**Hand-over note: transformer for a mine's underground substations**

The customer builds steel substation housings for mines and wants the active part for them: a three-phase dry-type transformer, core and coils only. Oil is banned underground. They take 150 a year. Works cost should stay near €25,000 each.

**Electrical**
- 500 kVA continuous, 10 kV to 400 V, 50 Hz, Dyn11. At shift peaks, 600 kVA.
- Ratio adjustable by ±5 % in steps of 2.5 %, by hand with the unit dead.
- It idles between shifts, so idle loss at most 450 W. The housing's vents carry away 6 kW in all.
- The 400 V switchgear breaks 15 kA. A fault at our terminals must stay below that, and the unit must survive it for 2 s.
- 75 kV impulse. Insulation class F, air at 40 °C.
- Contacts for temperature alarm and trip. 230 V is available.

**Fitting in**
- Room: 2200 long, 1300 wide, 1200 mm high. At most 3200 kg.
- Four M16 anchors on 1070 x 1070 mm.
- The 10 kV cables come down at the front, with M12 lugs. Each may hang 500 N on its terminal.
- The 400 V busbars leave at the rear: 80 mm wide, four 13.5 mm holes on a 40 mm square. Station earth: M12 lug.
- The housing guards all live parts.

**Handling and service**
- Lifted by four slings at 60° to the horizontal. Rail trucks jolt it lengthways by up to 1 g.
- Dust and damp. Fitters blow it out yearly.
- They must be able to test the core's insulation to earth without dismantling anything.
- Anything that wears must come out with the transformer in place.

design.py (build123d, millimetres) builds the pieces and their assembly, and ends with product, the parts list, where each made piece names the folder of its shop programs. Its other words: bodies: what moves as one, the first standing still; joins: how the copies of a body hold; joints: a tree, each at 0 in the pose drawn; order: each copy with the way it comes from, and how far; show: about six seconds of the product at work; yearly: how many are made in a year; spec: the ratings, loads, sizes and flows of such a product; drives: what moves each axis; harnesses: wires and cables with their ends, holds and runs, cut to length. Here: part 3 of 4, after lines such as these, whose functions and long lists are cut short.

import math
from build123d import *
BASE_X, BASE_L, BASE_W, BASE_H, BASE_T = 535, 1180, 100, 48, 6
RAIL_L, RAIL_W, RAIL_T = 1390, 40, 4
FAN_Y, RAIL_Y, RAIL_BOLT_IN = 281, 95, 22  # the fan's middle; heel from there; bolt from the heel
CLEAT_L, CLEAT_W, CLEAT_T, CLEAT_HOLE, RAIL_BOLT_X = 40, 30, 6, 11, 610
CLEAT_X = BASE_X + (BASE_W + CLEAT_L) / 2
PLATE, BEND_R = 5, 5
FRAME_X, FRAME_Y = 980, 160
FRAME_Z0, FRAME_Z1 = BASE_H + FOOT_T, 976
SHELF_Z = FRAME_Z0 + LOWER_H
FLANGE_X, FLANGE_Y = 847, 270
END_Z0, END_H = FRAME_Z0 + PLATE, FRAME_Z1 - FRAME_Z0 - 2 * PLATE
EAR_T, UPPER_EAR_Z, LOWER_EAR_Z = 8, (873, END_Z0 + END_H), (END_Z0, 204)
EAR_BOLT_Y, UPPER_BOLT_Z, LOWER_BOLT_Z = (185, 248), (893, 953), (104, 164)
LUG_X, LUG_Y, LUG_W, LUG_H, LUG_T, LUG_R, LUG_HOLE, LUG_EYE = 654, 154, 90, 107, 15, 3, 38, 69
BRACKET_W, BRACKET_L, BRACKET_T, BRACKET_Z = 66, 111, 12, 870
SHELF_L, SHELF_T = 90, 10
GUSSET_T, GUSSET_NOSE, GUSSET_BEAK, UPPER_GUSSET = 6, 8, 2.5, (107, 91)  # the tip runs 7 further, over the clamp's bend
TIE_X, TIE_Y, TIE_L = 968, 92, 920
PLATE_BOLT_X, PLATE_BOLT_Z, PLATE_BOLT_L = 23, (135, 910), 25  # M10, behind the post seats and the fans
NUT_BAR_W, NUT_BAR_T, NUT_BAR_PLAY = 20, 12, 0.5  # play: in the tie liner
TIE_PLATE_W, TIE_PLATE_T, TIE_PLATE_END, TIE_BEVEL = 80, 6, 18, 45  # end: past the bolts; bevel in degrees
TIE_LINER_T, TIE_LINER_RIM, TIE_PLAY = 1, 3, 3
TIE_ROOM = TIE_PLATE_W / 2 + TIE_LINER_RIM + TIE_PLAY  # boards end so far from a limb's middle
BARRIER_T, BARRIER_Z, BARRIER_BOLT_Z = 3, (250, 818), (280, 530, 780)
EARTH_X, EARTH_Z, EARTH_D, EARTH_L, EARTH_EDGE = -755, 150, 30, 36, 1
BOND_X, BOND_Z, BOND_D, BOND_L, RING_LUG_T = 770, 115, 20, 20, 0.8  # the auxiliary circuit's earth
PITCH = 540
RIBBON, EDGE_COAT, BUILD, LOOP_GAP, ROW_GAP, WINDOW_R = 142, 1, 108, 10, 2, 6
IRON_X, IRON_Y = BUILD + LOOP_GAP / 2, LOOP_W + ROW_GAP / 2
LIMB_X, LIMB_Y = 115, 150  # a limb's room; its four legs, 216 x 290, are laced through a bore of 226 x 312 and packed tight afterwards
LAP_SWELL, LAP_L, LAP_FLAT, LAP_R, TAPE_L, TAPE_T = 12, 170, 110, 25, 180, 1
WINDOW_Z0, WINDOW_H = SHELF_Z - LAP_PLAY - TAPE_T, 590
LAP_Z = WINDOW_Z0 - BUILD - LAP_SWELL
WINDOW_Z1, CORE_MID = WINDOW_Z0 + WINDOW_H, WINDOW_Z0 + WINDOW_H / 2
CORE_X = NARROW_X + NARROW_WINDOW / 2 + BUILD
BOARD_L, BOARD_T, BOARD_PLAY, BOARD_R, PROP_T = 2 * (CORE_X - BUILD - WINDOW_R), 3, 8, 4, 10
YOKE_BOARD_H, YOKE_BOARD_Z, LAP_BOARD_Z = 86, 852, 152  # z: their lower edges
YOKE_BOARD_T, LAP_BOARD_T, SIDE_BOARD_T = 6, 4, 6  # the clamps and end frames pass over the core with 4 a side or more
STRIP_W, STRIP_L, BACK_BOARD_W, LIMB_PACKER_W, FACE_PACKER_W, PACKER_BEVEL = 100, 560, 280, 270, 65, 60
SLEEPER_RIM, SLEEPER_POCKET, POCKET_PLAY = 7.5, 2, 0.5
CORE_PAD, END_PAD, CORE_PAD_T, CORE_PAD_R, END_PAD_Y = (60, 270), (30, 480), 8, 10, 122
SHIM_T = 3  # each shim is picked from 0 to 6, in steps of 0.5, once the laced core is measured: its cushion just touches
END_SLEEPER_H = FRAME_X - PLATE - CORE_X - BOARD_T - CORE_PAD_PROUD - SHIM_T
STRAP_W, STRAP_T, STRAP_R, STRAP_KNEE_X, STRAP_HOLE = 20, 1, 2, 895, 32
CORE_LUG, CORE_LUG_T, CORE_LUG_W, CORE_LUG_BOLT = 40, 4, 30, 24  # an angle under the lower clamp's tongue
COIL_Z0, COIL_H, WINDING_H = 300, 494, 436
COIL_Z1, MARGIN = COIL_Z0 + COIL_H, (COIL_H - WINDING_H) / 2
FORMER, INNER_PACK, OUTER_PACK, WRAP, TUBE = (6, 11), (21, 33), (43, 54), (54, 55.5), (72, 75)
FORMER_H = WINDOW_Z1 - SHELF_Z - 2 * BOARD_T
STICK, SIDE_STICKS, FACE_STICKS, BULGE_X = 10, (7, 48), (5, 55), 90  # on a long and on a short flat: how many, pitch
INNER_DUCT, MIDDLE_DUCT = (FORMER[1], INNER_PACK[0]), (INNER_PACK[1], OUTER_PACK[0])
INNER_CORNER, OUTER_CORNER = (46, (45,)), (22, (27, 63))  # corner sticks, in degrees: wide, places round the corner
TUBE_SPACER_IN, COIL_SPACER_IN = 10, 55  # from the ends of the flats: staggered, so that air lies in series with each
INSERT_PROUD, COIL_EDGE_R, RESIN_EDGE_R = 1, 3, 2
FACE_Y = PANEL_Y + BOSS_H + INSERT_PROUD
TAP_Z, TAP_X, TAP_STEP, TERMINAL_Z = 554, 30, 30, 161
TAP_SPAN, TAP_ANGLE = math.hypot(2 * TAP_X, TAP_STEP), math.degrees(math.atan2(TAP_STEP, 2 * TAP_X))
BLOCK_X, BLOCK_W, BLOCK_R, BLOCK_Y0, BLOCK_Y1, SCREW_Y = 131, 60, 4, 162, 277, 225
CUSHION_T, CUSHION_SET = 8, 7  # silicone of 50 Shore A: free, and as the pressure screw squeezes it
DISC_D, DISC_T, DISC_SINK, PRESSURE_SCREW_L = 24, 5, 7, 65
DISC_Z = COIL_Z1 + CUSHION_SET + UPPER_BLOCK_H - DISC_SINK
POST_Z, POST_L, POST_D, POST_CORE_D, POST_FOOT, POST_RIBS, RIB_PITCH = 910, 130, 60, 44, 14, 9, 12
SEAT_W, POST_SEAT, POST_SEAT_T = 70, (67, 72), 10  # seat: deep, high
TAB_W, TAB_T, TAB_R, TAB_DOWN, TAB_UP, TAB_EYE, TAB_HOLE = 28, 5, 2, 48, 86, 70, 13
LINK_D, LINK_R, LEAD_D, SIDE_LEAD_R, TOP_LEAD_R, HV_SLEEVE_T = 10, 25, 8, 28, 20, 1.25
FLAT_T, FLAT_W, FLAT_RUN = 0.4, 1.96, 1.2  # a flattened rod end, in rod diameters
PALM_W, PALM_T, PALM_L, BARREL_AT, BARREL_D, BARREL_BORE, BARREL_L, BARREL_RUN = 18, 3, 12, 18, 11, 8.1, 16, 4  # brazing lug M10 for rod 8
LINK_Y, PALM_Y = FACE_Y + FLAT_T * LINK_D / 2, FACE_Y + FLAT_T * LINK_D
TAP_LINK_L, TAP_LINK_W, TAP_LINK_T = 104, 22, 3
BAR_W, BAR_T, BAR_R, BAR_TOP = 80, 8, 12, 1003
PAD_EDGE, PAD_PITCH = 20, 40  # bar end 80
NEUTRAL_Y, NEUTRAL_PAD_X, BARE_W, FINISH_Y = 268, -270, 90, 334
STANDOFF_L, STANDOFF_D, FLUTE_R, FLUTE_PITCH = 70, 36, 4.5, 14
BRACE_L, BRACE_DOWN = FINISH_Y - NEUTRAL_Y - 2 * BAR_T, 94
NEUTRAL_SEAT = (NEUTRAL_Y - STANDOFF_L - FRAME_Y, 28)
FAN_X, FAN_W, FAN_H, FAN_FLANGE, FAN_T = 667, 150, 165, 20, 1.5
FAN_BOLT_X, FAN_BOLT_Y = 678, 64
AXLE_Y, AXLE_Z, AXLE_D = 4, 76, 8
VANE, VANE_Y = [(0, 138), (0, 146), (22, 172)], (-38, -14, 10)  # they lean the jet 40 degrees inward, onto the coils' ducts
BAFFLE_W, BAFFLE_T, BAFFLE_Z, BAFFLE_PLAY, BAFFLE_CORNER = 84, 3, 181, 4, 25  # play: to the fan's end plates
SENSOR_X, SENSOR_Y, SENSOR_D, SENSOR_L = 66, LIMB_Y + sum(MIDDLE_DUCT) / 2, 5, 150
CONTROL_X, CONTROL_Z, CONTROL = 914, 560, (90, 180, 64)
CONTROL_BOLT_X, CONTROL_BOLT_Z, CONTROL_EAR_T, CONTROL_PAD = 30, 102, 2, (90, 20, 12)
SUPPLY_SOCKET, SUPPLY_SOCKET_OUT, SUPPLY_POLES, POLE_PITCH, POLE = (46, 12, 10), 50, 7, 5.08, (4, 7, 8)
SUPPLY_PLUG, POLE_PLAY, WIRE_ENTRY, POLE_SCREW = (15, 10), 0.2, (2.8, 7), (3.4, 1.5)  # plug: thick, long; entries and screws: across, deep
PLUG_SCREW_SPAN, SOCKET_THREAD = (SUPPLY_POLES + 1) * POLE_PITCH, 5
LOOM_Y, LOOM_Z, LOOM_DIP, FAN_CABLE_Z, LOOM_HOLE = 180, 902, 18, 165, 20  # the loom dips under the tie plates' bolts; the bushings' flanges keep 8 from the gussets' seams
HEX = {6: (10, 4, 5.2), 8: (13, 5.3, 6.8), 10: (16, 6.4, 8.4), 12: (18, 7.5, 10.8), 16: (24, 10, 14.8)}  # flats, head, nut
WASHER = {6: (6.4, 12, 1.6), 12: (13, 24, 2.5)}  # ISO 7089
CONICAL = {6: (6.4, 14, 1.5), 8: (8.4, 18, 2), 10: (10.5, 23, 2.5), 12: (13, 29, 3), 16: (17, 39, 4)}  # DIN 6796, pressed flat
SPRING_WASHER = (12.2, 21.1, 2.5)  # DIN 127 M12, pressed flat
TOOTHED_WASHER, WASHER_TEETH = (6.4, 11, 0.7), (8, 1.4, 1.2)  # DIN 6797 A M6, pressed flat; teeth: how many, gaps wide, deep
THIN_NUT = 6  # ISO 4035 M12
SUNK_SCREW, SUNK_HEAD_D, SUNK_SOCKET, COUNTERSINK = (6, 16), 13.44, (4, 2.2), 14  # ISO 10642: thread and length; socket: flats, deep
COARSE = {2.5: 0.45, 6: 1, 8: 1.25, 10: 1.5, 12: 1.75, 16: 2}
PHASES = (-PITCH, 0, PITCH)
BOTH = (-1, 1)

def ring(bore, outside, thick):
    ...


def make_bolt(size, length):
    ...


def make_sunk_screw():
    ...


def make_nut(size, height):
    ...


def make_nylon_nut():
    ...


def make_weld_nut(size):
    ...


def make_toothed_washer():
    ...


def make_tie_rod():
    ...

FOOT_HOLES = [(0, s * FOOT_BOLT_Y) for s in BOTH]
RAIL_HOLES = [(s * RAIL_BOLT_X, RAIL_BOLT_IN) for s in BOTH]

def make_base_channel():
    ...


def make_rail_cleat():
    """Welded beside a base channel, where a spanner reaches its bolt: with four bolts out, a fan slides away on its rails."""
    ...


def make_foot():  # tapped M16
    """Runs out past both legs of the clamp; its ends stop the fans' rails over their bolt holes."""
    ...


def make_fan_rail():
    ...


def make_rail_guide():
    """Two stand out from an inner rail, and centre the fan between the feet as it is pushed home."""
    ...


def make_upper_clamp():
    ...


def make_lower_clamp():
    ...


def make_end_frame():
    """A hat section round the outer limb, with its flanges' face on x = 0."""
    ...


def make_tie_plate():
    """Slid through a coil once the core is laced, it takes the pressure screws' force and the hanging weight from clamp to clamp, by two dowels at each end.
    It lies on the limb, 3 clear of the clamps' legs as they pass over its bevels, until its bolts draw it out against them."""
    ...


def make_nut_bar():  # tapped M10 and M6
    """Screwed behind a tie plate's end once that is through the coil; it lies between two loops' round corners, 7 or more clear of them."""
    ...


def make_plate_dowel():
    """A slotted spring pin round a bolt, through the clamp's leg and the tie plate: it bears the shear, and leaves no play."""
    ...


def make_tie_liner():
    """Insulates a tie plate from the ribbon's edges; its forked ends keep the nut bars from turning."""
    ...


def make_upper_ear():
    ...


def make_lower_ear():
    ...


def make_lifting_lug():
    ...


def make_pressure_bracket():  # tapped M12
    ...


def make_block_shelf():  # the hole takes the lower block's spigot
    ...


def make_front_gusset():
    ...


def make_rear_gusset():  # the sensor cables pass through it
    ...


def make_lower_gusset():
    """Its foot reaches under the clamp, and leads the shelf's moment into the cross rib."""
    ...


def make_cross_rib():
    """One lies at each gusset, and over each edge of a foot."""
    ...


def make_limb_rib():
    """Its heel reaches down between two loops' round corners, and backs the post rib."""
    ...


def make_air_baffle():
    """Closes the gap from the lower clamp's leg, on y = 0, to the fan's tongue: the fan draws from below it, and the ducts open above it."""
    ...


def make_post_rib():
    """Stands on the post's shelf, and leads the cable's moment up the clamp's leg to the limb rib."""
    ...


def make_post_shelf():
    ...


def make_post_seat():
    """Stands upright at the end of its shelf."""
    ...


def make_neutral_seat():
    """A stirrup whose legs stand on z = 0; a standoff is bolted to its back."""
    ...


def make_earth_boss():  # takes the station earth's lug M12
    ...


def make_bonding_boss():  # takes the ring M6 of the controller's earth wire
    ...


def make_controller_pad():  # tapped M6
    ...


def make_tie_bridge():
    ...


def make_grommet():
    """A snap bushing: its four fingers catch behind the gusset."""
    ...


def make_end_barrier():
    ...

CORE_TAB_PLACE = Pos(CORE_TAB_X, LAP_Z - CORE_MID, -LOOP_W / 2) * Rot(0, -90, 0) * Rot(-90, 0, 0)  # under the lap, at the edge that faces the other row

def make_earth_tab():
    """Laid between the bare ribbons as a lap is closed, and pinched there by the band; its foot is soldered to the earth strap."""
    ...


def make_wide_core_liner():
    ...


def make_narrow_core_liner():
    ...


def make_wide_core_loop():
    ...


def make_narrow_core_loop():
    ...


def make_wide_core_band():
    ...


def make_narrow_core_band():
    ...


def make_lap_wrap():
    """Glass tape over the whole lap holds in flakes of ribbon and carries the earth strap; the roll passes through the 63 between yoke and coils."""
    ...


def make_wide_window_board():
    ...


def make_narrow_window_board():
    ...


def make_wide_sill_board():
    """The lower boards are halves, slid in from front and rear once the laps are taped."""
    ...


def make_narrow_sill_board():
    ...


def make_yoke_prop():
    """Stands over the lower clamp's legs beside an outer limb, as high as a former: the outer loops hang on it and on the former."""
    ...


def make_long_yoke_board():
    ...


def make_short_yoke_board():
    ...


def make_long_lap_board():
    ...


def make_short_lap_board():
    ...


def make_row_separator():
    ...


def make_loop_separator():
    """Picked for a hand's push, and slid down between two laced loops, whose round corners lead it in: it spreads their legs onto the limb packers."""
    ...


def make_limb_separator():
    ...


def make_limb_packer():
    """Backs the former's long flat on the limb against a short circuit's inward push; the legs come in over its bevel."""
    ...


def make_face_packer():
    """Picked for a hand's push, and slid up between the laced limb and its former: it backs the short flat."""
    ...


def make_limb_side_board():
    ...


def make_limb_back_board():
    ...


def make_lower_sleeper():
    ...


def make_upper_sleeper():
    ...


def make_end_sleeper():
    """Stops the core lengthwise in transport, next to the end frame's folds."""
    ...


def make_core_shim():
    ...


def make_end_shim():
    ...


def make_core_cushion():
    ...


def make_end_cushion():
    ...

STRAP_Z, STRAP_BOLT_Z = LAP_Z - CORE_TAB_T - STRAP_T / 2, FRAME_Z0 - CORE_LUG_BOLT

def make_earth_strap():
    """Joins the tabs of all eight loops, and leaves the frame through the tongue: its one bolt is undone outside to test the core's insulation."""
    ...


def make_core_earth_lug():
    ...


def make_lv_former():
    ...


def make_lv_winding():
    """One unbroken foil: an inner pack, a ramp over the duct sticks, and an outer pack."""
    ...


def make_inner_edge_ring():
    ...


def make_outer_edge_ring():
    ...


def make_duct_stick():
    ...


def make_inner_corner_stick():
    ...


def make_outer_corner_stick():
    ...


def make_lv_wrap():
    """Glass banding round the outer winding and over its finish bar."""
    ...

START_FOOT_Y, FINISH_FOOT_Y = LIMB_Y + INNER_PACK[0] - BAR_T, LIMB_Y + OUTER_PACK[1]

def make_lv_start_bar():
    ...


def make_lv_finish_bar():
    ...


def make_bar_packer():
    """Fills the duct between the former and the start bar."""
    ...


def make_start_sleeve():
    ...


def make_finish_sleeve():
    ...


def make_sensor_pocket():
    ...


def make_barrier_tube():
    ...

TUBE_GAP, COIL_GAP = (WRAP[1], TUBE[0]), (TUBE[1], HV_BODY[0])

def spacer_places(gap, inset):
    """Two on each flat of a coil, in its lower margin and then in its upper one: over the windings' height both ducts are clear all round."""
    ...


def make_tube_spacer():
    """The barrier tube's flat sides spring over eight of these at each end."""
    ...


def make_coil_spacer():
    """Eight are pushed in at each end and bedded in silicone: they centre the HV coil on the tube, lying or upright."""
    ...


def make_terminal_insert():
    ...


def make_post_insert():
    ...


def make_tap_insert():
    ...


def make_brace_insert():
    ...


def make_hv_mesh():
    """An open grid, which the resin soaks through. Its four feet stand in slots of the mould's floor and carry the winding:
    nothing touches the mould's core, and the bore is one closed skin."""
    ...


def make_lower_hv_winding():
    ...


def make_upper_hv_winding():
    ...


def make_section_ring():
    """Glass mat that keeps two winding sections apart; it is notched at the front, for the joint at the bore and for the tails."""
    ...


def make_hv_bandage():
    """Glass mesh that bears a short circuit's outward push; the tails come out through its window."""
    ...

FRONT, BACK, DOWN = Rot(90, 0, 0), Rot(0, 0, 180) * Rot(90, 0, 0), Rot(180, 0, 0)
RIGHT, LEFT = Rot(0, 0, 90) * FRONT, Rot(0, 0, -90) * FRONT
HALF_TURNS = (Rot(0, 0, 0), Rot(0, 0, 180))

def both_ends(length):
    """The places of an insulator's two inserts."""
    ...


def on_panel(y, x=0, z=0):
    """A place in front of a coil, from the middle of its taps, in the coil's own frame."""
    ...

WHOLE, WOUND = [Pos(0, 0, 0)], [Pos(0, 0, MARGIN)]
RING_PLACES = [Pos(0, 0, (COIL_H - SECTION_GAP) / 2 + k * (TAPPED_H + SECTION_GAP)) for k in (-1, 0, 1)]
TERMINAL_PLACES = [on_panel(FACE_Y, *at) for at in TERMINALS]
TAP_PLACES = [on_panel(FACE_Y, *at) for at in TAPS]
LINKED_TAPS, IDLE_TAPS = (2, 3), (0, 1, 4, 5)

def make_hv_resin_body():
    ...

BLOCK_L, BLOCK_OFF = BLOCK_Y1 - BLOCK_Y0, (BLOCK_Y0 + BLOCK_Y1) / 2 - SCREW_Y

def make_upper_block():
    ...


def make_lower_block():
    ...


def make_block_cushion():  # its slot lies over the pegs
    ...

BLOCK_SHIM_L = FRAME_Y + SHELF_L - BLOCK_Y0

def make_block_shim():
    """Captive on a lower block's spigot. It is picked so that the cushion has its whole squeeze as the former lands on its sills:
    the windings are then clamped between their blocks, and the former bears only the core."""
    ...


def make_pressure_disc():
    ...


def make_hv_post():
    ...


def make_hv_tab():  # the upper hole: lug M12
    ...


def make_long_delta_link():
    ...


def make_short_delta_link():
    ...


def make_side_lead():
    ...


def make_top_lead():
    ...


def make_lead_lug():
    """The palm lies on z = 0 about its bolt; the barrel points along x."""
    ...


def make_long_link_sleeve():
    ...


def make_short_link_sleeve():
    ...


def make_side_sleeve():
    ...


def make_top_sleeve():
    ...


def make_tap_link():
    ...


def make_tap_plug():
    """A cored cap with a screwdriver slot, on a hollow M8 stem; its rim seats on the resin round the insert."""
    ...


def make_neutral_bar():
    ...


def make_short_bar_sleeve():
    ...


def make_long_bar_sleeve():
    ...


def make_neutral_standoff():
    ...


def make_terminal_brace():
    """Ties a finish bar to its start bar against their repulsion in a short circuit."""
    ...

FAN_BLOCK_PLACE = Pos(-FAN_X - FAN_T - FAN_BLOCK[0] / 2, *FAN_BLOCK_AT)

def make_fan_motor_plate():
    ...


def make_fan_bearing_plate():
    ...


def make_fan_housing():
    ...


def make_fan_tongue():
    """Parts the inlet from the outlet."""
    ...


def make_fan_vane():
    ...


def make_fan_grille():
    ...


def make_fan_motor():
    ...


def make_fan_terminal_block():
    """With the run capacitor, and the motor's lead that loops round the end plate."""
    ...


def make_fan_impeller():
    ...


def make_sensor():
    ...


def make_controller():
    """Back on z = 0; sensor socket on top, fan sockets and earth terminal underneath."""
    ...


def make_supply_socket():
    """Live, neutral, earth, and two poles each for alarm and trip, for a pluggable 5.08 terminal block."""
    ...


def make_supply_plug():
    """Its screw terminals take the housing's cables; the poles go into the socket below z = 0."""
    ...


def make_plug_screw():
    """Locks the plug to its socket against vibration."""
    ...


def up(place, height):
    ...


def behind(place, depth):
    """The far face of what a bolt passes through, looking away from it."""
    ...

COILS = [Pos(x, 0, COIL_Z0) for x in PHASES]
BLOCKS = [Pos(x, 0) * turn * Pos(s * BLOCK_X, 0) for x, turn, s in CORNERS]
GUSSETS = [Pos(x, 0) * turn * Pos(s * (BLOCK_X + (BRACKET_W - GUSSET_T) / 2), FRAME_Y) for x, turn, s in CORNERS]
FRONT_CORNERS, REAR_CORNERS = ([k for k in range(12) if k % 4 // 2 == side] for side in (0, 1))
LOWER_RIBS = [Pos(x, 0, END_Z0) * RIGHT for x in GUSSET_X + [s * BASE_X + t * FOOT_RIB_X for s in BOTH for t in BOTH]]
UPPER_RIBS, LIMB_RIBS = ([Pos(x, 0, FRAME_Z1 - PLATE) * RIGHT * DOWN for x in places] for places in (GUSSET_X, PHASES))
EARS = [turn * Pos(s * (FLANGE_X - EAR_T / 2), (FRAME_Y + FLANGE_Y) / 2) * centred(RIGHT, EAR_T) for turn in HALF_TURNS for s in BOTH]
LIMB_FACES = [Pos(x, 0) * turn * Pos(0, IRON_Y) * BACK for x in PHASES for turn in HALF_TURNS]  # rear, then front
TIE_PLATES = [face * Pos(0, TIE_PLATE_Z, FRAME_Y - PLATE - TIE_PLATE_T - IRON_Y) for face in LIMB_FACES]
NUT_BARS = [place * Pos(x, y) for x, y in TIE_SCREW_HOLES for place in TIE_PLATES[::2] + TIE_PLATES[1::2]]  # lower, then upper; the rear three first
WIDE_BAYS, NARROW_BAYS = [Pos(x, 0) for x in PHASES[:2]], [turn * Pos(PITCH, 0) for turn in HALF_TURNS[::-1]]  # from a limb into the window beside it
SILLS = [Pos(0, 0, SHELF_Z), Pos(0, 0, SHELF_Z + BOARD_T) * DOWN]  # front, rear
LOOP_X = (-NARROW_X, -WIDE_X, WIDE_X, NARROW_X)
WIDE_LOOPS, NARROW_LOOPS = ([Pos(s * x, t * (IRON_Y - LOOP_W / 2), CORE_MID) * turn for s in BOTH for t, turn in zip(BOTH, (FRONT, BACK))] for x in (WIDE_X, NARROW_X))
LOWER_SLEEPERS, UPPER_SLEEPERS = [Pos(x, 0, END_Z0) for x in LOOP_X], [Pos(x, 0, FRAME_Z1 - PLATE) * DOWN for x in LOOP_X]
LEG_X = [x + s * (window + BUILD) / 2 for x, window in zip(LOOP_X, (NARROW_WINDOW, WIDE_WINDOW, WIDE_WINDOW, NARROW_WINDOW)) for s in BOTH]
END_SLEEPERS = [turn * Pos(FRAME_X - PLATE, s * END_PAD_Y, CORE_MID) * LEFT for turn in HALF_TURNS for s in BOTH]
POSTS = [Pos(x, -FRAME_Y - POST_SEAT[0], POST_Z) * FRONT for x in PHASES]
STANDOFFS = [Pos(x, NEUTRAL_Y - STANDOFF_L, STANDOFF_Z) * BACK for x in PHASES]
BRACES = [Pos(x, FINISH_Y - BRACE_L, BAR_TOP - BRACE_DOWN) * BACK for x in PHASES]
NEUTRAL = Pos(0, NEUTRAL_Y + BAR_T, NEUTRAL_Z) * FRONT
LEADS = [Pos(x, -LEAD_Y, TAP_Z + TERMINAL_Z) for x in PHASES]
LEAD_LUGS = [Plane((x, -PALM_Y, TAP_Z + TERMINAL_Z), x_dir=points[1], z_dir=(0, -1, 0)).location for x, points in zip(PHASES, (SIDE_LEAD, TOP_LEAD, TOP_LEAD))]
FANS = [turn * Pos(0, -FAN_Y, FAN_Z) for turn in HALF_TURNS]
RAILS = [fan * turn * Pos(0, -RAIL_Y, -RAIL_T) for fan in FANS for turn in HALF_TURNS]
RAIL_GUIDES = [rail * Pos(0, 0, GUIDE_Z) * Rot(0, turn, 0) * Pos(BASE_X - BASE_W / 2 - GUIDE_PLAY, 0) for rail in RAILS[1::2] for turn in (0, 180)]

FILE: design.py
CLEATS = [turn * Pos(CLEAT_X, s * FAN_Y + t * (RAIL_Y - RAIL_BOLT_IN)) for turn in HALF_TURNS[::-1] for s in BOTH for t in BOTH]
CONTROLLER = Pos(CONTROL_X, FRAME_Y + CONTROL_PAD[2], CONTROL_Z) * BACK
SUPPLY = CONTROLLER * Pos(0, -CONTROL[1] / 2, SUPPLY_SOCKET_OUT) * FRONT
PLUGGED = up(SUPPLY, SUPPLY_SOCKET[2])


def stick_places(duct):
    """Both ducts' sticks stand on the same lines, from end to end of each flat, and lead a short circuit's push straight to the packers."""
    x, y = LIMB_X + sum(duct) / 2, LIMB_Y + sum(duct) / 2
    along_y, along_x = ([(k - count // 2) * pitch for k in range(count)] for count, pitch in (SIDE_STICKS, FACE_STICKS))
    return [Pos(s * x, each) for s in BOTH for each in along_y] + [Pos(each, s * y) for s in BOTH for each in sorted(along_x, key=abs, reverse=True)]


def corner_places(wide, angles):
    corners = [(LIMB_X, LIMB_Y), (-LIMB_X, LIMB_Y), (-LIMB_X, -LIMB_Y), (LIMB_X, -LIMB_Y)]
    return [Pos(x, y) * Rot(0, 0, 90 * k + angle - wide / 2) for k, (x, y) in enumerate(corners) for angle in angles]


INNER_STICKS = stick_places(INNER_DUCT)[:-1]  # the start bar stands in for the last
STICKS = INNER_STICKS + stick_places(MIDDLE_DUCT)
INNER_CORNER_STICKS, OUTER_CORNER_STICKS = corner_places(*INNER_CORNER), corner_places(*OUTER_CORNER)
TUBE_SPACERS, COIL_SPACERS = spacer_places(TUBE_GAP, TUBE_SPACER_IN), spacer_places(COIL_GAP, COIL_SPACER_IN)

# Tie bridges and grommets for the cables
LOOM_X, SLACK = (-420, -320, -220, -120, 0, 120, 220, 320, 420, 540, 660, 750), 2
UPPER_BRIDGES = [Pos(x, FRAME_Y, LOOM_Z - LOOM_DIP * (x in PHASES)) * BACK for x in LOOM_X]
FAN_CABLE_X, CROSSING_X, CROSSING_Y, CROSSING_Z, REAR_TIE_X = (-625, -270, 0, 270, 530), 610, 105, 125, (660, 765)
LOWER_BRIDGES = [Pos(x, -FRAME_Y, FAN_CABLE_Z) * FRONT for x in FAN_CABLE_X]
CROSSING = [Pos(0, -FRAME_Y, CROSSING_Z) * FRONT, *[Pos(0, k * CROSSING_Y, FRAME_Z0) * DOWN for k in (-1, 0, 1)], Pos(0, FRAME_Y, CROSSING_Z) * BACK]
LOWER_BRIDGES += [Pos(CROSSING_X, 0) * place * Rot(0, 0, 90) for place in CROSSING] + [Pos(x, FRAME_Y, FAN_CABLE_Z) * BACK for x in REAR_TIE_X]
LOOM_CORNERS, FAN_CABLE_CORNERS = REAR_CORNERS[1:], [k for k in FRONT_CORNERS if abs(GUSSETS[k].position.X) < CROSSING_X] + REAR_CORNERS[-1:]
GROMMETS = [Pos((GUSSETS[k] * Pos(0, LOOM_Y - FRAME_Y, z)).position) * RIGHT for corners, z in ((LOOM_CORNERS, LOOM_Z), (FAN_CABLE_CORNERS, FAN_CABLE_Z)) for k in corners]
END_TIE_Z = (350, 790)
END_BRIDGES = [Pos(CONTROL_X, FRAME_Y, z) * BACK * Rot(0, 0, 90) for z in END_TIE_Z]

# Bolts: each place is on the face under the head's washer, and looks out of it.
FRAME_BOLTS = [turn * Pos(FLANGE_X - EAR_T, s * y, z) * LEFT for turn in HALF_TURNS for s in BOTH for y in EAR_BOLT_Y for z in LOWER_BOLT_Z + UPPER_BOLT_Z]
BARRIER_BOLTS = [turn * Pos(FLANGE_X - BARRIER_T, s * EAR_BOLT_Y[1], z) * LEFT for turn in HALF_TURNS for s in BOTH for z in BARRIER_BOLT_Z]
TIES = [Pos(s * TIE_X, t * TIE_Y, FRAME_Z1) for s in BOTH for t in BOTH]
TIE_ENDS = TIES + [behind(place, FRAME_Z1 - FRAME_Z0) for place in TIES]
PLATE_BOLTS = [turn * Pos(x + s * PLATE_BOLT_X, FRAME_Y, z) * BACK for z in PLATE_BOLT_Z for turn in HALF_TURNS for x in PHASES for s in BOTH]
FOOT_BOLTS = [Pos(s * BASE_X + x, y, BASE_H - BASE_T) * DOWN for s in BOTH for x, y in FOOT_HOLES]
RAIL_BOLTS = [rail * Pos(x, y, -CLEAT_T) * DOWN for rail in RAILS for x, y in RAIL_HOLES]
FAN_BOLTS = [fan * Pos(s * FAN_BOLT_X, t * FAN_BOLT_Y, -RAIL_T) * DOWN for fan in FANS for s in BOTH for t in BOTH]
TERMINAL_BOLTS = [up(coil * TERMINAL_PLACES[0], FLAT_T * LINK_D) for coil in COILS]
LEAD_BOLTS = [up(coil * TERMINAL_PLACES[1], FLAT_T * LINK_D + PALM_T) for coil in COILS]
POST_BOLTS, TAB_BOLTS = [behind(post, POST_SEAT_T) for post in POSTS], [up(post, POST_L + TAB_T) for post in POSTS]
TAP_BOLTS = [up(coil * TAP_PLACES[k], TAP_LINK_T) for coil in COILS for k in LINKED_TAPS]
NEUTRAL_BOLTS = [Pos(x + s * PAD_PITCH / 2, NEUTRAL_Y + 2 * BAR_T, BAR_TOP - PAD_EDGE) * BACK for x in PHASES for s in BOTH]
SEAT_BOLTS = [behind(place, PLATE) for place in STANDOFFS]
STANDOFF_BOLTS = [up(place, STANDOFF_L + 2 * BAR_T) for place in STANDOFFS]
BRACE_BOLTS = [behind(place, BAR_T) for place in BRACES] + [up(place, BRACE_L + BAR_T) for place in BRACES]
STRAP_BOLT = Pos(STRAP_KNEE_X - STRAP_T / 2, 0, STRAP_BOLT_Z) * LEFT
EARTH_BOLT = Pos(EARTH_X, FRAME_Y + EARTH_L, EARTH_Z) * BACK
BOND = Pos(BOND_X, FRAME_Y + BOND_L, BOND_Z) * BACK
CONTROL_BOLTS = [CONTROLLER * Pos(s * CONTROL_BOLT_X, t * CONTROL_BOLT_Z, CONTROL_EAR_T) for s in BOTH for t in BOTH]


def at(places, piece, height=0):
    """A copy of the piece at each place, that much along the place's z."""
    return [up(place, height) * piece for place in places]


def in_coils(places, piece):
    return [coil * place * piece for coil in COILS for place in places]


def along_yoke(bays, y, z):
    """The places of the boards between a yoke and a clamp's two legs."""
    return [bay * Pos(0, s * y, z) * FRONT for bay in bays for s in BOTH]


def far(places, depth):
    return [behind(place, depth) for place in places]


if __name__ == "__main__":
    washer = {size: ring(*sizes) for size, sizes in WASHER.items()}
    conical = {size: ring(*sizes) for size, sizes in CONICAL.items()}
    nut = {size: make_nut(size, HEX[size][2]) for size in (8, 12)}
    top_lead, top_sleeve = make_top_lead(), make_top_sleeve()
    long_link, short_links = Pos(-PITCH, -LINK_Y, TAP_Z + TERMINAL_Z), [Pos(x, -LINK_Y, TAP_Z - TERMINAL_Z) for x in PHASES[:2]]
    rims = WHOLE + [Pos(0, 0, COIL_H - MARGIN)]
    assembly = Compound(children=[
        Pos(0, 0, FRAME_Z0) * make_lower_clamp(),  # Lower clamp-1
        *at([Pos(0, 0, sum(LOWER_EAR_Z) / 2) * p for p in EARS], make_lower_ear()),  # Lower ear
        *at([p * Pos(0, FRAME_Y + SHELF_L / 2) for p in BLOCKS], make_block_shelf(), SHELF_Z - SHELF_T),  # Block shelf
        *at([up(p, SHELF_Z - SHELF_T) * RIGHT * DOWN for p in GUSSETS], make_lower_gusset()),  # Lower gusset
        *at([Pos(s * BASE_X, 0) for s in BOTH], make_foot(), BASE_H),  # Foot
        EARTH_BOLT * make_earth_boss(),  # Earth boss-1
        BOND * make_bonding_boss(),  # Bonding boss-1
        Pos(STRAP_KNEE_X + STRAP_T / 2, 0, FRAME_Z0) * RIGHT * HALF_TURNS[1] * make_core_earth_lug(),  # Core earth lug-1
        *at([turn * Pos(0, FRAME_Y, BAFFLE_Z) for turn in HALF_TURNS[::-1]], make_air_baffle()),  # Air baffle
        *at([Pos(s * BASE_X, 0) for s in BOTH], make_base_channel()),  # Base channel
        *at(CLEATS, make_rail_cleat(), BASE_H - CLEAT_T),  # Rail cleat
        *at(RAILS, make_fan_rail()),  # Fan rail
        *at(RAIL_GUIDES, make_rail_guide()),  # Rail guide
        Pos(0, 0, FRAME_Z1) * DOWN * make_upper_clamp(),  # Upper clamp-1
        *at([Pos(0, 0, sum(UPPER_EAR_Z) / 2) * p for p in EARS], make_upper_ear()),  # Upper ear
        *at([turn * Pos(s * LUG_X, LUG_Y, FRAME_Z1) * FRONT for turn in HALF_TURNS for s in BOTH], make_lifting_lug()),  # Lifting lug
        *at([p * Pos(0, FRAME_Y + BRACKET_L / 2) for p in BLOCKS], make_pressure_bracket(), BRACKET_Z),  # Pressure bracket
        *at([up(GUSSETS[k], BRACKET_Z + BRACKET_T) * RIGHT for k in FRONT_CORNERS], make_front_gusset()),  # Front gusset
        *at([up(GUSSETS[k], BRACKET_Z + BRACKET_T) * RIGHT for k in REAR_CORNERS], make_rear_gusset()),  # Rear gusset
        *at(LOWER_RIBS + UPPER_RIBS, make_cross_rib()),  # Cross rib
        *at(LIMB_RIBS, make_limb_rib()),  # Limb rib
        *at(GROMMETS, make_grommet()),  # Grommet
        *at([Pos(x, -FRAME_Y - (POST_SEAT[0] - POST_SEAT_T) / 2, BRACKET_Z) for x in PHASES], make_post_shelf()),  # Post shelf
        *at([Pos(x, -FRAME_Y - POST_SEAT[0], BRACKET_Z + POST_SEAT[1] / 2) * BACK for x in PHASES], make_post_seat()),  # Post seat
        *at([Pos(x, -FRAME_Y, BRACKET_Z + POST_SEAT_T) * LEFT for x in PHASES], make_post_rib()),  # Post rib
        *at(STANDOFFS, make_neutral_seat(), -NEUTRAL_SEAT[0]),  # Neutral seat
        *at(UPPER_BRIDGES + LOWER_BRIDGES + END_BRIDGES, make_tie_bridge()),  # Tie bridge
        *at([turn * Pos(FLANGE_X, 0, END_Z0) for turn in HALF_TURNS], make_end_frame()),  # End frame
        *at([CONTROLLER * Pos(0, s * CONTROL_BOLT_Z) for s in BOTH], make_controller_pad(), -CONTROL_PAD[2]),  # Controller pad
        *at([turn * Pos(FLANGE_X, 0, sum(BARRIER_Z) / 2) * LEFT for turn in HALF_TURNS], make_end_barrier()),  # End barrier
        *at(TIE_PLATES, make_tie_plate()),  # Tie plate
        *at(TIE_PLATES, make_tie_liner(), -TIE_LINER_T),  # Tie liner
        *at(NUT_BARS, make_nut_bar(), -NUT_BAR_T),  # Nut bar
        *at(WIDE_LOOPS, make_wide_core_loop()),  # Wide core loop
        *at(NARROW_LOOPS, make_narrow_core_loop()),  # Narrow core loop
        *at(WIDE_LOOPS, make_wide_core_liner()),  # Wide core liner
        *at(NARROW_LOOPS, make_narrow_core_liner()),  # Narrow core liner
        *at(WIDE_LOOPS, make_wide_core_band()),  # Wide core band
        *at(NARROW_LOOPS, make_narrow_core_band()),  # Narrow core band
        *at([Pos(x, 0, LAP_Z) for x in LOOP_X], make_lap_wrap()),  # Lap wrap
        *at(WIDE_BAYS, make_wide_window_board(), WINDOW_Z1 - BOARD_T),  # Wide window board
        *at(NARROW_BAYS, make_narrow_window_board(), WINDOW_Z1 - BOARD_T),  # Narrow window board
        *at([bay * sill for sill in SILLS for bay in WIDE_BAYS], make_wide_sill_board()),  # Wide sill board
        *at([bay * sill for sills in (SILLS[::-1], SILLS) for bay, sill in zip(NARROW_BAYS, sills)], make_narrow_sill_board()),  # Narrow sill board
        *at([turn * Pos(BOARD_L / 2, 0, SHELF_Z + BOARD_T + FORMER_H / 2) * LEFT for turn in HALF_TURNS[::-1]], make_yoke_prop()),  # Yoke prop
        *at(along_yoke(WIDE_BAYS, IRON_Y + YOKE_BOARD_T / 2, YOKE_BOARD_Z), make_long_yoke_board()),  # Long yoke board
        *at(along_yoke(NARROW_BAYS, IRON_Y + YOKE_BOARD_T / 2, YOKE_BOARD_Z), make_short_yoke_board()),  # Short yoke board
        *at(along_yoke(WIDE_BAYS, FRAME_Y - PLATE - LAP_BOARD_T / 2, LAP_BOARD_Z), make_long_lap_board()),  # Long lap board
        *at(along_yoke(NARROW_BAYS, FRAME_Y - PLATE - LAP_BOARD_T / 2, LAP_BOARD_Z), make_short_lap_board()),  # Short lap board
        *at([Pos(0, 0, CORE_MID + s * (WINDOW_H + STRIP_W) / 2) * FRONT for s in BOTH], make_row_separator(), -ROW_GAP / 2),  # Row separator
        *at([Pos(x, 0, CORE_MID) * RIGHT for x in PHASES], make_loop_separator(), -LOOP_GAP / 2),  # Loop separator
        *at([Pos(x, 0, CORE_MID) * FRONT for x in LEG_X], make_limb_separator(), -ROW_GAP / 2),  # Limb separator
        *at([Pos(x, 0, CORE_MID) * turn * Pos(LIMB_X + FORMER[0], 0) * LEFT for x in PHASES for turn in HALF_TURNS], make_limb_packer()),  # Limb packer
        *at([face * Pos(s * (TIE_ROOM + FACE_PACKER_W / 2), CORE_MID) for face in LIMB_FACES for s in BOTH], make_face_packer()),  # Face packer
        *at([turn * Pos(CORE_X - STRIP_W / 2, s * (FRAME_Y - PLATE - SIDE_BOARD_T / 2), CORE_MID) * FRONT for turn in HALF_TURNS for s in BOTH], make_limb_side_board(), -SIDE_BOARD_T / 2),  # Limb side board
        *at([turn * Pos(CORE_X, 0, CORE_MID) * RIGHT for turn in HALF_TURNS], make_limb_back_board()),  # Limb back board
        *at(LOWER_SLEEPERS + UPPER_SLEEPERS, make_core_shim()),  # Core shim
        *at(LOWER_SLEEPERS, make_lower_sleeper(), SHIM_T),  # Lower sleeper
        *at(UPPER_SLEEPERS, make_upper_sleeper(), SHIM_T),  # Upper sleeper
        *at([Pos(x, 0, z) for z in (LAP_Z - TAPE_T - CORE_PAD_T, WINDOW_Z1 + BUILD) for x in LOOP_X], make_core_cushion()),  # Core cushion
        *at(END_SLEEPERS, make_end_shim()),  # End shim
        *at(END_SLEEPERS, make_end_sleeper(), SHIM_T),  # End sleeper
        *at(END_SLEEPERS, make_end_cushion(), SHIM_T + END_SLEEPER_H - SLEEPER_POCKET),  # End cushion
        *at([loops[k + row] * CORE_TAB_PLACE for row in (0, 1) for loops, k in ((NARROW_LOOPS, 0), (WIDE_LOOPS, 0), (WIDE_LOOPS, 2), (NARROW_LOOPS, 2))], make_earth_tab()),  # Earth tab
        Pos(0, 0, 0) * make_earth_strap(),  # Earth strap-1
        *at([Pos(x, 0, SHELF_Z + BOARD_T) for x in PHASES], make_lv_former()),  # LV former

        *in_coils(STICKS, make_duct_stick()),  # Duct stick
        *in_coils(INNER_CORNER_STICKS, make_inner_corner_stick()),  # Inner corner stick
        *in_coils(OUTER_CORNER_STICKS, make_outer_corner_stick()),  # Outer corner stick
        *in_coils(WOUND, make_lv_winding()),  # LV winding
        *in_coils(rims, make_inner_edge_ring()),  # Inner edge ring
        *in_coils(rims, make_outer_edge_ring()),  # Outer edge ring
        *in_coils([Pos(0, START_FOOT_Y, MARGIN)], make_lv_start_bar()),  # LV start bar
        *in_coils([Pos(0, FINISH_FOOT_Y, MARGIN)], make_lv_finish_bar()),  # LV finish bar
        *in_coils([Pos(0, START_FOOT_Y - (STICK - BAR_T) / 2)], make_bar_packer()),  # Bar packer
        *in_coils([Pos(0, START_FOOT_Y, MARGIN)], make_start_sleeve()),  # Start sleeve
        *in_coils([Pos(0, FINISH_FOOT_Y, MARGIN)], make_finish_sleeve()),  # Finish sleeve
        *at(COILS, make_lv_wrap()),  # LV wrap
        *in_coils([Pos(SENSOR_X, SENSOR_Y, COIL_H) * DOWN], make_sensor_pocket()),  # Sensor pocket
        *in_coils(TUBE_SPACERS, make_tube_spacer()),  # Tube spacer
        *at(COILS, make_barrier_tube()),  # Barrier tube
        *in_coils(COIL_SPACERS, make_coil_spacer()),  # Coil spacer
        *at(COILS, make_hv_mesh()),  # HV mesh
        *at(COILS, make_lower_hv_winding()),  # Lower HV winding
        *at(COILS, make_upper_hv_winding()),  # Upper HV winding
        *in_coils(RING_PLACES, make_section_ring()),  # Section ring
        *in_coils(WOUND, make_hv_bandage()),  # HV bandage
        *in_coils(TERMINAL_PLACES, make_terminal_insert()),  # Terminal insert
        *at([post * p for post in POSTS for p in both_ends(POST_L)], make_post_insert()),  # Post insert
        *at([coil * p for coil in COILS for p in TAP_PLACES] + [post * p for post in STANDOFFS for p in both_ends(STANDOFF_L)], make_tap_insert()),  # Tap insert
        *at(COILS, make_hv_resin_body()),  # HV resin body
        *at([p * Pos(0, SCREW_Y, COIL_Z0 - CUSHION_SET) * Rot(0, 180, 0) for p in BLOCKS], make_lower_block()),  # Lower block
        *at([p * Pos(0, SCREW_Y, COIL_Z1 + CUSHION_SET) for p in BLOCKS], make_upper_block()),  # Upper block
        *at([p * Pos(0, SCREW_Y + BLOCK_OFF, z) for z in (COIL_Z0 - CUSHION_SET, COIL_Z1 + CUSHION_SET - CUSHION_T) for p in BLOCKS], make_block_cushion()),  # Block cushion
        *at([p * Pos(0, BLOCK_Y0 + BLOCK_SHIM_L / 2, SHELF_Z) for p in BLOCKS], make_block_shim()),  # Block shim
        *at([p * Pos(0, SCREW_Y, DISC_Z) for p in BLOCKS], make_pressure_disc()),  # Pressure disc
        *at([p * Pos(0, SCREW_Y, DISC_Z + DISC_T) for p in BLOCKS], make_bolt(12, PRESSURE_SCREW_L), PRESSURE_SCREW_L),  # Pressure screw
        *at([p * Pos(0, SCREW_Y, BRACKET_Z + BRACKET_T) for p in BLOCKS], make_nut(12, THIN_NUT)),  # Lock nut
        *at(POSTS, make_hv_post()),  # HV post
        *at([post * Pos(0, (TAB_UP - TAB_DOWN) / 2) for post in POSTS], make_hv_tab(), POST_L),  # HV tab
        LEADS[0] * make_side_lead(),  # HV lead A-1
        LEADS[1] * top_lead,  # HV lead B-1
        LEADS[2] * top_lead,  # HV lead C-1
        *at(LEAD_LUGS, make_lead_lug()),  # Lead lug
        LEADS[0] * make_side_sleeve(),  # Lead sleeve A-1
        LEADS[1] * top_sleeve,  # Lead sleeve B-1
        LEADS[2] * top_sleeve,  # Lead sleeve C-1
        long_link * make_long_delta_link(),  # Long delta link-1
        long_link * make_long_link_sleeve(),  # Long link sleeve-1
        *at(short_links, make_short_delta_link()),  # Short delta link
        *at(short_links, make_short_link_sleeve()),  # Short link sleeve
        *in_coils([on_panel(FACE_Y) * Rot(0, 0, TAP_ANGLE)], make_tap_link()),  # Tap link
        *in_coils([up(TAP_PLACES[k], -INSERT_PROUD) for k in IDLE_TAPS], make_tap_plug()),  # Tap plug
        NEUTRAL * make_neutral_bar(),  # Neutral bar-1
        *at([NEUTRAL * Pos(NEUTRAL_PAD_X + s * PITCH / 4, 0) for s in BOTH], make_short_bar_sleeve()),  # Short bar sleeve
        NEUTRAL * Pos(PITCH / 2, 0) * make_long_bar_sleeve(),  # Long bar sleeve-1
        *at(STANDOFFS, make_neutral_standoff()),  # Neutral standoff
        *at(BRACES, make_terminal_brace()),  # Terminal brace
        *at([brace * p for brace in BRACES for p in both_ends(BRACE_L)], make_brace_insert()),  # Brace insert
        *at(FANS, make_fan_housing()),  # Fan housing
        *at(FANS, make_fan_tongue()),  # Fan tongue
        *at([fan * Pos(0, y) for fan in FANS for y in VANE_Y], make_fan_vane()),  # Fan vane
        *at(FANS, make_fan_motor_plate()),  # Fan motor plate
        *at(FANS, make_fan_bearing_plate()),  # Fan bearing plate
        *at(FANS, make_fan_grille()),  # Fan grille
        *at(FANS, make_fan_motor()),  # Fan motor
        *at([fan * FAN_BLOCK_PLACE for fan in FANS], make_fan_terminal_block()),  # Fan terminal block
        *at([fan * Pos(0, AXLE_Y, AXLE_Z) for fan in FANS], make_fan_impeller()),  # Fan impeller
        *in_coils([Pos(SENSOR_X, SENSOR_Y, COIL_H)], make_sensor()),  # Sensor
        CONTROLLER * make_controller(),  # Controller-1
        SUPPLY * make_supply_socket(),  # Supply socket-1
        PLUGGED * make_supply_plug(),  # Supply plug-1
        *at([PLUGGED * Pos(s * PLUG_SCREW_SPAN / 2, 0) for s in BOTH], make_plug_screw(), SUPPLY_PLUG[1]),  # Plug screw
        *at(TIES, make_tie_rod(), (TIE_L - FRAME_Z1 + FRAME_Z0) / 2),  # Tie rod
        *at(TIE_ENDS, conical[8]),  # Tie washer
        *at(TIE_ENDS, nut[8], CONICAL[8][2]),  # Tie nut
        *at(NUT_BARS, make_sunk_screw(), TIE_PLATE_T - (COUNTERSINK - SUNK_HEAD_D) / 2),  # Nut bar screw
        *at(PLATE_BOLTS, make_plate_dowel()),  # Plate dowel
        *at(PLATE_BOLTS, make_bolt(10, PLATE_BOLT_L), CONICAL[10][2]),  # Plate bolt
        *at(PLATE_BOLTS, conical[10]),  # Plate washer
        *at(FRAME_BOLTS, make_bolt(12, 35), WASHER[12][2]),  # Frame bolt
        *at(FRAME_BOLTS + far(FRAME_BOLTS, EAR_T + PLATE), washer[12]),  # Frame washer
        *at(far(FRAME_BOLTS, EAR_T + PLATE), ring(*SPRING_WASHER), WASHER[12][2]),  # Frame spring washer
        *at(far(FRAME_BOLTS, EAR_T + PLATE), nut[12], WASHER[12][2] + SPRING_WASHER[2]),  # Frame nut
        *at(BARRIER_BOLTS, make_bolt(8, 25), CONICAL[8][2]),  # Barrier bolt
        *at(BARRIER_BOLTS + far(BARRIER_BOLTS, BARRIER_T + PLATE), conical[8]),  # Barrier washer
        *at(far(BARRIER_BOLTS, BARRIER_T + PLATE), nut[8], CONICAL[8][2]),  # Barrier nut
        *at(FOOT_BOLTS, make_bolt(16, 30), CONICAL[16][2]),  # Foot bolt
        *at(FOOT_BOLTS, conical[16]),  # Foot washer
        *at(RAIL_BOLTS, make_bolt(8, 20), CONICAL[8][2]),  # Rail bolt
        *at(RAIL_BOLTS, conical[8]),  # Rail washer
        *at(far(RAIL_BOLTS, RAIL_T + CLEAT_T), make_weld_nut(8)),  # Rail weld nut
        *at(FAN_BOLTS, make_bolt(6, 20), WASHER[6][2]),  # Fan bolt
        *at(FAN_BOLTS + far(FAN_BOLTS, RAIL_T + FAN_T), washer[6]),  # Fan washer
        *at(far(FAN_BOLTS, RAIL_T + FAN_T), make_nylon_nut(), WASHER[6][2]),  # Fan nut
        *at(TERMINAL_BOLTS, make_bolt(10, 20), CONICAL[10][2]),  # Terminal bolt
        *at(TERMINAL_BOLTS, conical[10]),  # Terminal washer
        *at(LEAD_BOLTS, make_bolt(10, 25), CONICAL[10][2]),  # Lead bolt
        *at(LEAD_BOLTS, conical[10]),  # Lead washer
        *at(POST_BOLTS, make_bolt(10, 25), CONICAL[10][2]),  # Post bolt
        *at(POST_BOLTS, conical[10]),  # Post washer
        *at(TAB_BOLTS, make_bolt(10, 20), CONICAL[10][2]),  # Tab bolt
        *at(TAB_BOLTS, conical[10]),  # Tab washer
        *at(TAP_BOLTS, make_bolt(8, 16), CONICAL[8][2]),  # Tap bolt
        *at(TAP_BOLTS, conical[8]),  # Tap washer
        *at(NEUTRAL_BOLTS, make_bolt(12, 35), CONICAL[12][2]),  # Neutral bolt
        *at(NEUTRAL_BOLTS + far(NEUTRAL_BOLTS, 2 * BAR_T), conical[12]),  # Neutral washer
        *at(far(NEUTRAL_BOLTS, 2 * BAR_T), nut[12], CONICAL[12][2]),  # Neutral nut
        *at(SEAT_BOLTS, make_bolt(8, 16), CONICAL[8][2]),  # Seat bolt
        *at(SEAT_BOLTS, conical[8]),  # Seat washer
        *at(STANDOFF_BOLTS, make_bolt(8, 30), CONICAL[8][2]),  # Standoff bolt
        *at(STANDOFF_BOLTS, conical[8]),  # Standoff washer
        *at(BRACE_BOLTS, make_bolt(8, 20), CONICAL[8][2]),  # Brace bolt
        *at(BRACE_BOLTS, conical[8]),  # Brace washer
        *at([STRAP_BOLT], make_bolt(8, 20), CONICAL[8][2]),  # Strap bolt
        *at([STRAP_BOLT, behind(STRAP_BOLT, STRAP_T + CORE_LUG_T)], conical[8]),  # Strap washer
        *at([behind(STRAP_BOLT, STRAP_T + CORE_LUG_T)], nut[8], CONICAL[8][2]),  # Strap nut
        *at([EARTH_BOLT], make_bolt(12, 20), CONICAL[12][2]),  # Earth bolt
        *at([EARTH_BOLT], conical[12]),  # Earth washer
        *at([BOND], make_bolt(6, 12), RING_LUG_T + WASHER[6][2] + TOOTHED_WASHER[2]),  # Bonding bolt
        *at([BOND], washer[6], RING_LUG_T),  # Bonding washer
        *at([BOND], make_toothed_washer(), RING_LUG_T + WASHER[6][2]),  # Earth lock washer
        *at(CONTROL_BOLTS, make_bolt(6, 12), CONICAL[6][2]),  # Controller bolt
        *at(CONTROL_BOLTS, conical[6]),  # Controller washer
    ])


# ======== The product
GREY, BLACK, RED, YELLOW = "#9ba7ab paint", "#26262a paint", "#d0142c plastic", "#c8962c plastic"
YELLOW_ZINC = "#c9b274 zinc steel"
FAN = "cross-flow fan 110 x 1330 with outlet vanes, capacitor motor 230 V 130 W, 1400 rpm, and thermal cut-out"
CONTROL_UNIT = "transformer temperature controller 230 V 8 W with mains socket, 3 x PT100, fused fan relay, alarm and trip contacts"
X, Y, Z = Vector(1, 0, 0), Vector(0, 1, 0), Vector(0, 0, 1)


def made(material, finish, *names):
    return {name: {"folder": name.lower().replace(" ", "_"), "material": material, "finish": finish} for name in names}


def bought(kind, *names, **more):
    return {name: {"bought": kind, **more} for name in names}


def plated(kind, *names, **more):
    return bought(kind, *names, finish=YELLOW_ZINC, **more)


def thread(male, size, start, end, y=0, x=0):
    return [{"male": male, "d": size, "pitch": COARSE[size], "from": [x, y, start], "to": [x, y, end]}]


def copy(name, k):
    """The name of a piece's k-th copy, counted from 0."""
    return f"{name}-{k + 1}"


def copies(name, count, lot=0):
    """The names of one lot of so many copies."""
    return [copy(name, lot * count + k) for k in range(count)]


def join(how, names, onto):
    """Each of names to the one copy, or to its own of several."""
    return [[name, onto if isinstance(onto, str) else onto[k * len(onto) // len(names)], how] for k, name in enumerate(names)]


def put(names, way=None, travel=60):
    step = {"put": [names] if isinstance(names, str) else names}
    return step if way is None else {**step, "in_place": way} if isinstance(way, str) else {**step, "from": list(way), "travel": travel}


def sleeved(name, rod):
    """A heat-shrink sleeve is slid along its conductor, and then shrunk."""
    return {"put": [name], "along": rod}


def group(name, *steps):
    return {"group": name, "steps": list(steps)}


def screwed(name, count, way, lot=0, travel=45):
    return [put(copies(f"{name} washer", count, lot), way, 10), put(copies(f"{name} bolt", count, lot), way, travel)]


def bolted(name, count, way, travel):
    """Washers and bolts from one side, then washers and nuts from the other."""
    rings = [copies(f"{name} washer", count, 1), copies(f"{name} nut", count)]
    return screwed(name, count, way, 0, travel) + [put(names, -way, min(travel, 28)) for names in rings]


pieces = {
    **made("mild steel S235", GREY, "Lower clamp", "Upper clamp", "End frame", "Lower ear", "Upper ear", "Lifting lug", "Pressure bracket", "Block shelf", "Front gusset",
           "Rear gusset", "Lower gusset", "Cross rib", "Limb rib", "Post shelf", "Post seat", "Post rib", "Neutral seat", "Foot", "Air baffle", "Controller pad", "Tie bridge",
           "Base channel", "Rail cleat", "Fan rail", "Rail guide"),
    **made("stainless steel 304", "stainless steel", "Earth boss", "Bonding boss", "Core earth lug"),
    **made("mild steel S235", BLACK, "Tie plate"),
    **made("mild steel S235", "zinc steel", "Pressure disc", "Nut bar"),
    **made("amorphous iron ribbon", BLACK, "Wide core loop", "Narrow core loop"),
    **made("grain-oriented electrical steel", BLACK, "Wide core liner", "Narrow core liner", "Wide core band", "Narrow core band"),
    **made("G10 laminate", YELLOW, "End barrier", "Long yoke board", "Short yoke board", "Long lap board", "Short lap board", "Row separator", "Loop separator",
           "Limb separator", "Limb packer", "Face packer", "Bar packer", "Limb side board", "Limb back board", "Core shim", "End shim", "Block shim"),
    **made("G10 laminate", "#b4c0a0 plastic", "Yoke prop"),
    **made("G10 laminate", "#8f8a7c plastic", "Wide window board", "Narrow window board", "Wide sill board", "Narrow sill board"),
    **made("G10 laminate", "black plastic", "Tie liner"),
    **made("GPO-3 laminate", "#8c2a22 plastic", "Lower sleeper", "Upper sleeper", "End sleeper"),
    **made("silicone", "#c8404a rubber", "Core cushion", "End cushion", "Block cushion"),
    **made("insulation winding", "#b81428 plastic", "LV former", "Inner edge ring", "Outer edge ring", "LV wrap"),
    **made("insulation winding", "#4a1a16 plastic", "Barrier tube"),
    **made("insulation winding", "#e6e0c8 plastic", "HV mesh", "Section ring", "HV bandage", "Lap wrap"),
    **made("pultruded GRP", "#b81428 plastic", "Duct stick", "Inner corner stick", "Outer corner stick", "Tube spacer", "Coil spacer", "Sensor pocket"),
    **made("copper winding", "copper", "LV winding", "Lower HV winding", "Upper HV winding"),
    **made("copper ETP", "tin", "LV start bar", "LV finish bar", "Neutral bar", "HV tab", "Tap link", "Earth tab", "Earth strap", "Long delta link", "Short delta link"),
    **{f"HV lead {phase}": {"folder": folder, "material": "copper ETP", "finish": "tin"} for phase, folder in zip("ABC", ("side_lead", "top_lead", "top_lead"))},
    **made("brass C360", "brass", "Terminal insert", "Tap insert", "Post insert", "Brace insert"),
    **made("cast epoxy", RED, "HV resin body", "Lower block", "Upper block"),
    **made("cast epoxy", "#a03038 plastic", "HV post", "Neutral standoff", "Terminal brace"),
    **made("PA6 V0", "#e43850 plastic", "Tap plug"),
    **bought("heat-shrink sleeve 24/6, anti-tracking, adhesive lined, yellow", "Lead sleeve A", finish="#f4dc28 plastic", material="TPE", grams=12),
    **bought("heat-shrink sleeve 24/6, anti-tracking, adhesive lined, green", "Lead sleeve B", finish="#4f8c90 plastic", material="TPE", grams=12),
    **bought("heat-shrink sleeve 24/6, anti-tracking, adhesive lined, red", "Lead sleeve C", finish="#ee4a62 plastic", material="TPE", grams=12),
    **bought("heat-shrink sleeve 24/6 x 1200, anti-tracking, adhesive lined, red", "Long link sleeve", finish="#ee4a62 plastic", material="TPE", grams=60),
    **bought("heat-shrink sleeve 24/6 x 680, anti-tracking, adhesive lined, red", "Short link sleeve", finish="#ee4a62 plastic", material="TPE", grams=34),
    **bought("tubular brazing lug M10 for 8 mm rod", "Lead lug", finish="tin", material="copper ETP", grams=16),
    **bought("heat-shrink busbar sleeve 80 x 200, adhesive lined", "Start sleeve", finish="#20222a plastic", material="TPE", grams=39),
    **bought("heat-shrink busbar sleeve 80 x 210, adhesive lined", "Finish sleeve", finish="#20222a plastic", material="TPE", grams=42),
    **bought("heat-shrink busbar sleeve 80 x 180, adhesive lined", "Short bar sleeve", finish="#20222a plastic", material="TPE", grams=35),
    **bought("heat-shrink busbar sleeve 80 x 450, adhesive lined", "Long bar sleeve", finish="#20222a plastic", material="TPE", grams=90),
    **bought(f"snap-in cable bushing for a hole of {LOOM_HOLE} in {GUSSET_T} plate", "Grommet", finish="black plastic", material="PA6 V0", grams=1.3),
    **bought(FAN, "Fan housing", finish="#eeeef4 paint", material="aluminium 5052-H32", grams=1400),
    **bought(FAN, "Fan tongue", finish="aluminium", material="aluminium 5052-H32", grams=260),
    **bought(FAN, "Fan vane", finish="aluminium", material="aluminium 5052-H32", grams=120),
    **bought(FAN, "Fan motor plate", "Fan bearing plate", finish="zinc steel", material="galvanised steel DX51D", grams=420),
    **bought(FAN, "Fan grille", finish="zinc steel", material="galvanised steel DX51D", grams=600),
    **bought(FAN, "Fan motor", finish="chrome", material="steel DC01", grams=2000),
    **bought(FAN, "Fan terminal block", finish="black plastic", material="PA6 V0", grams=50),
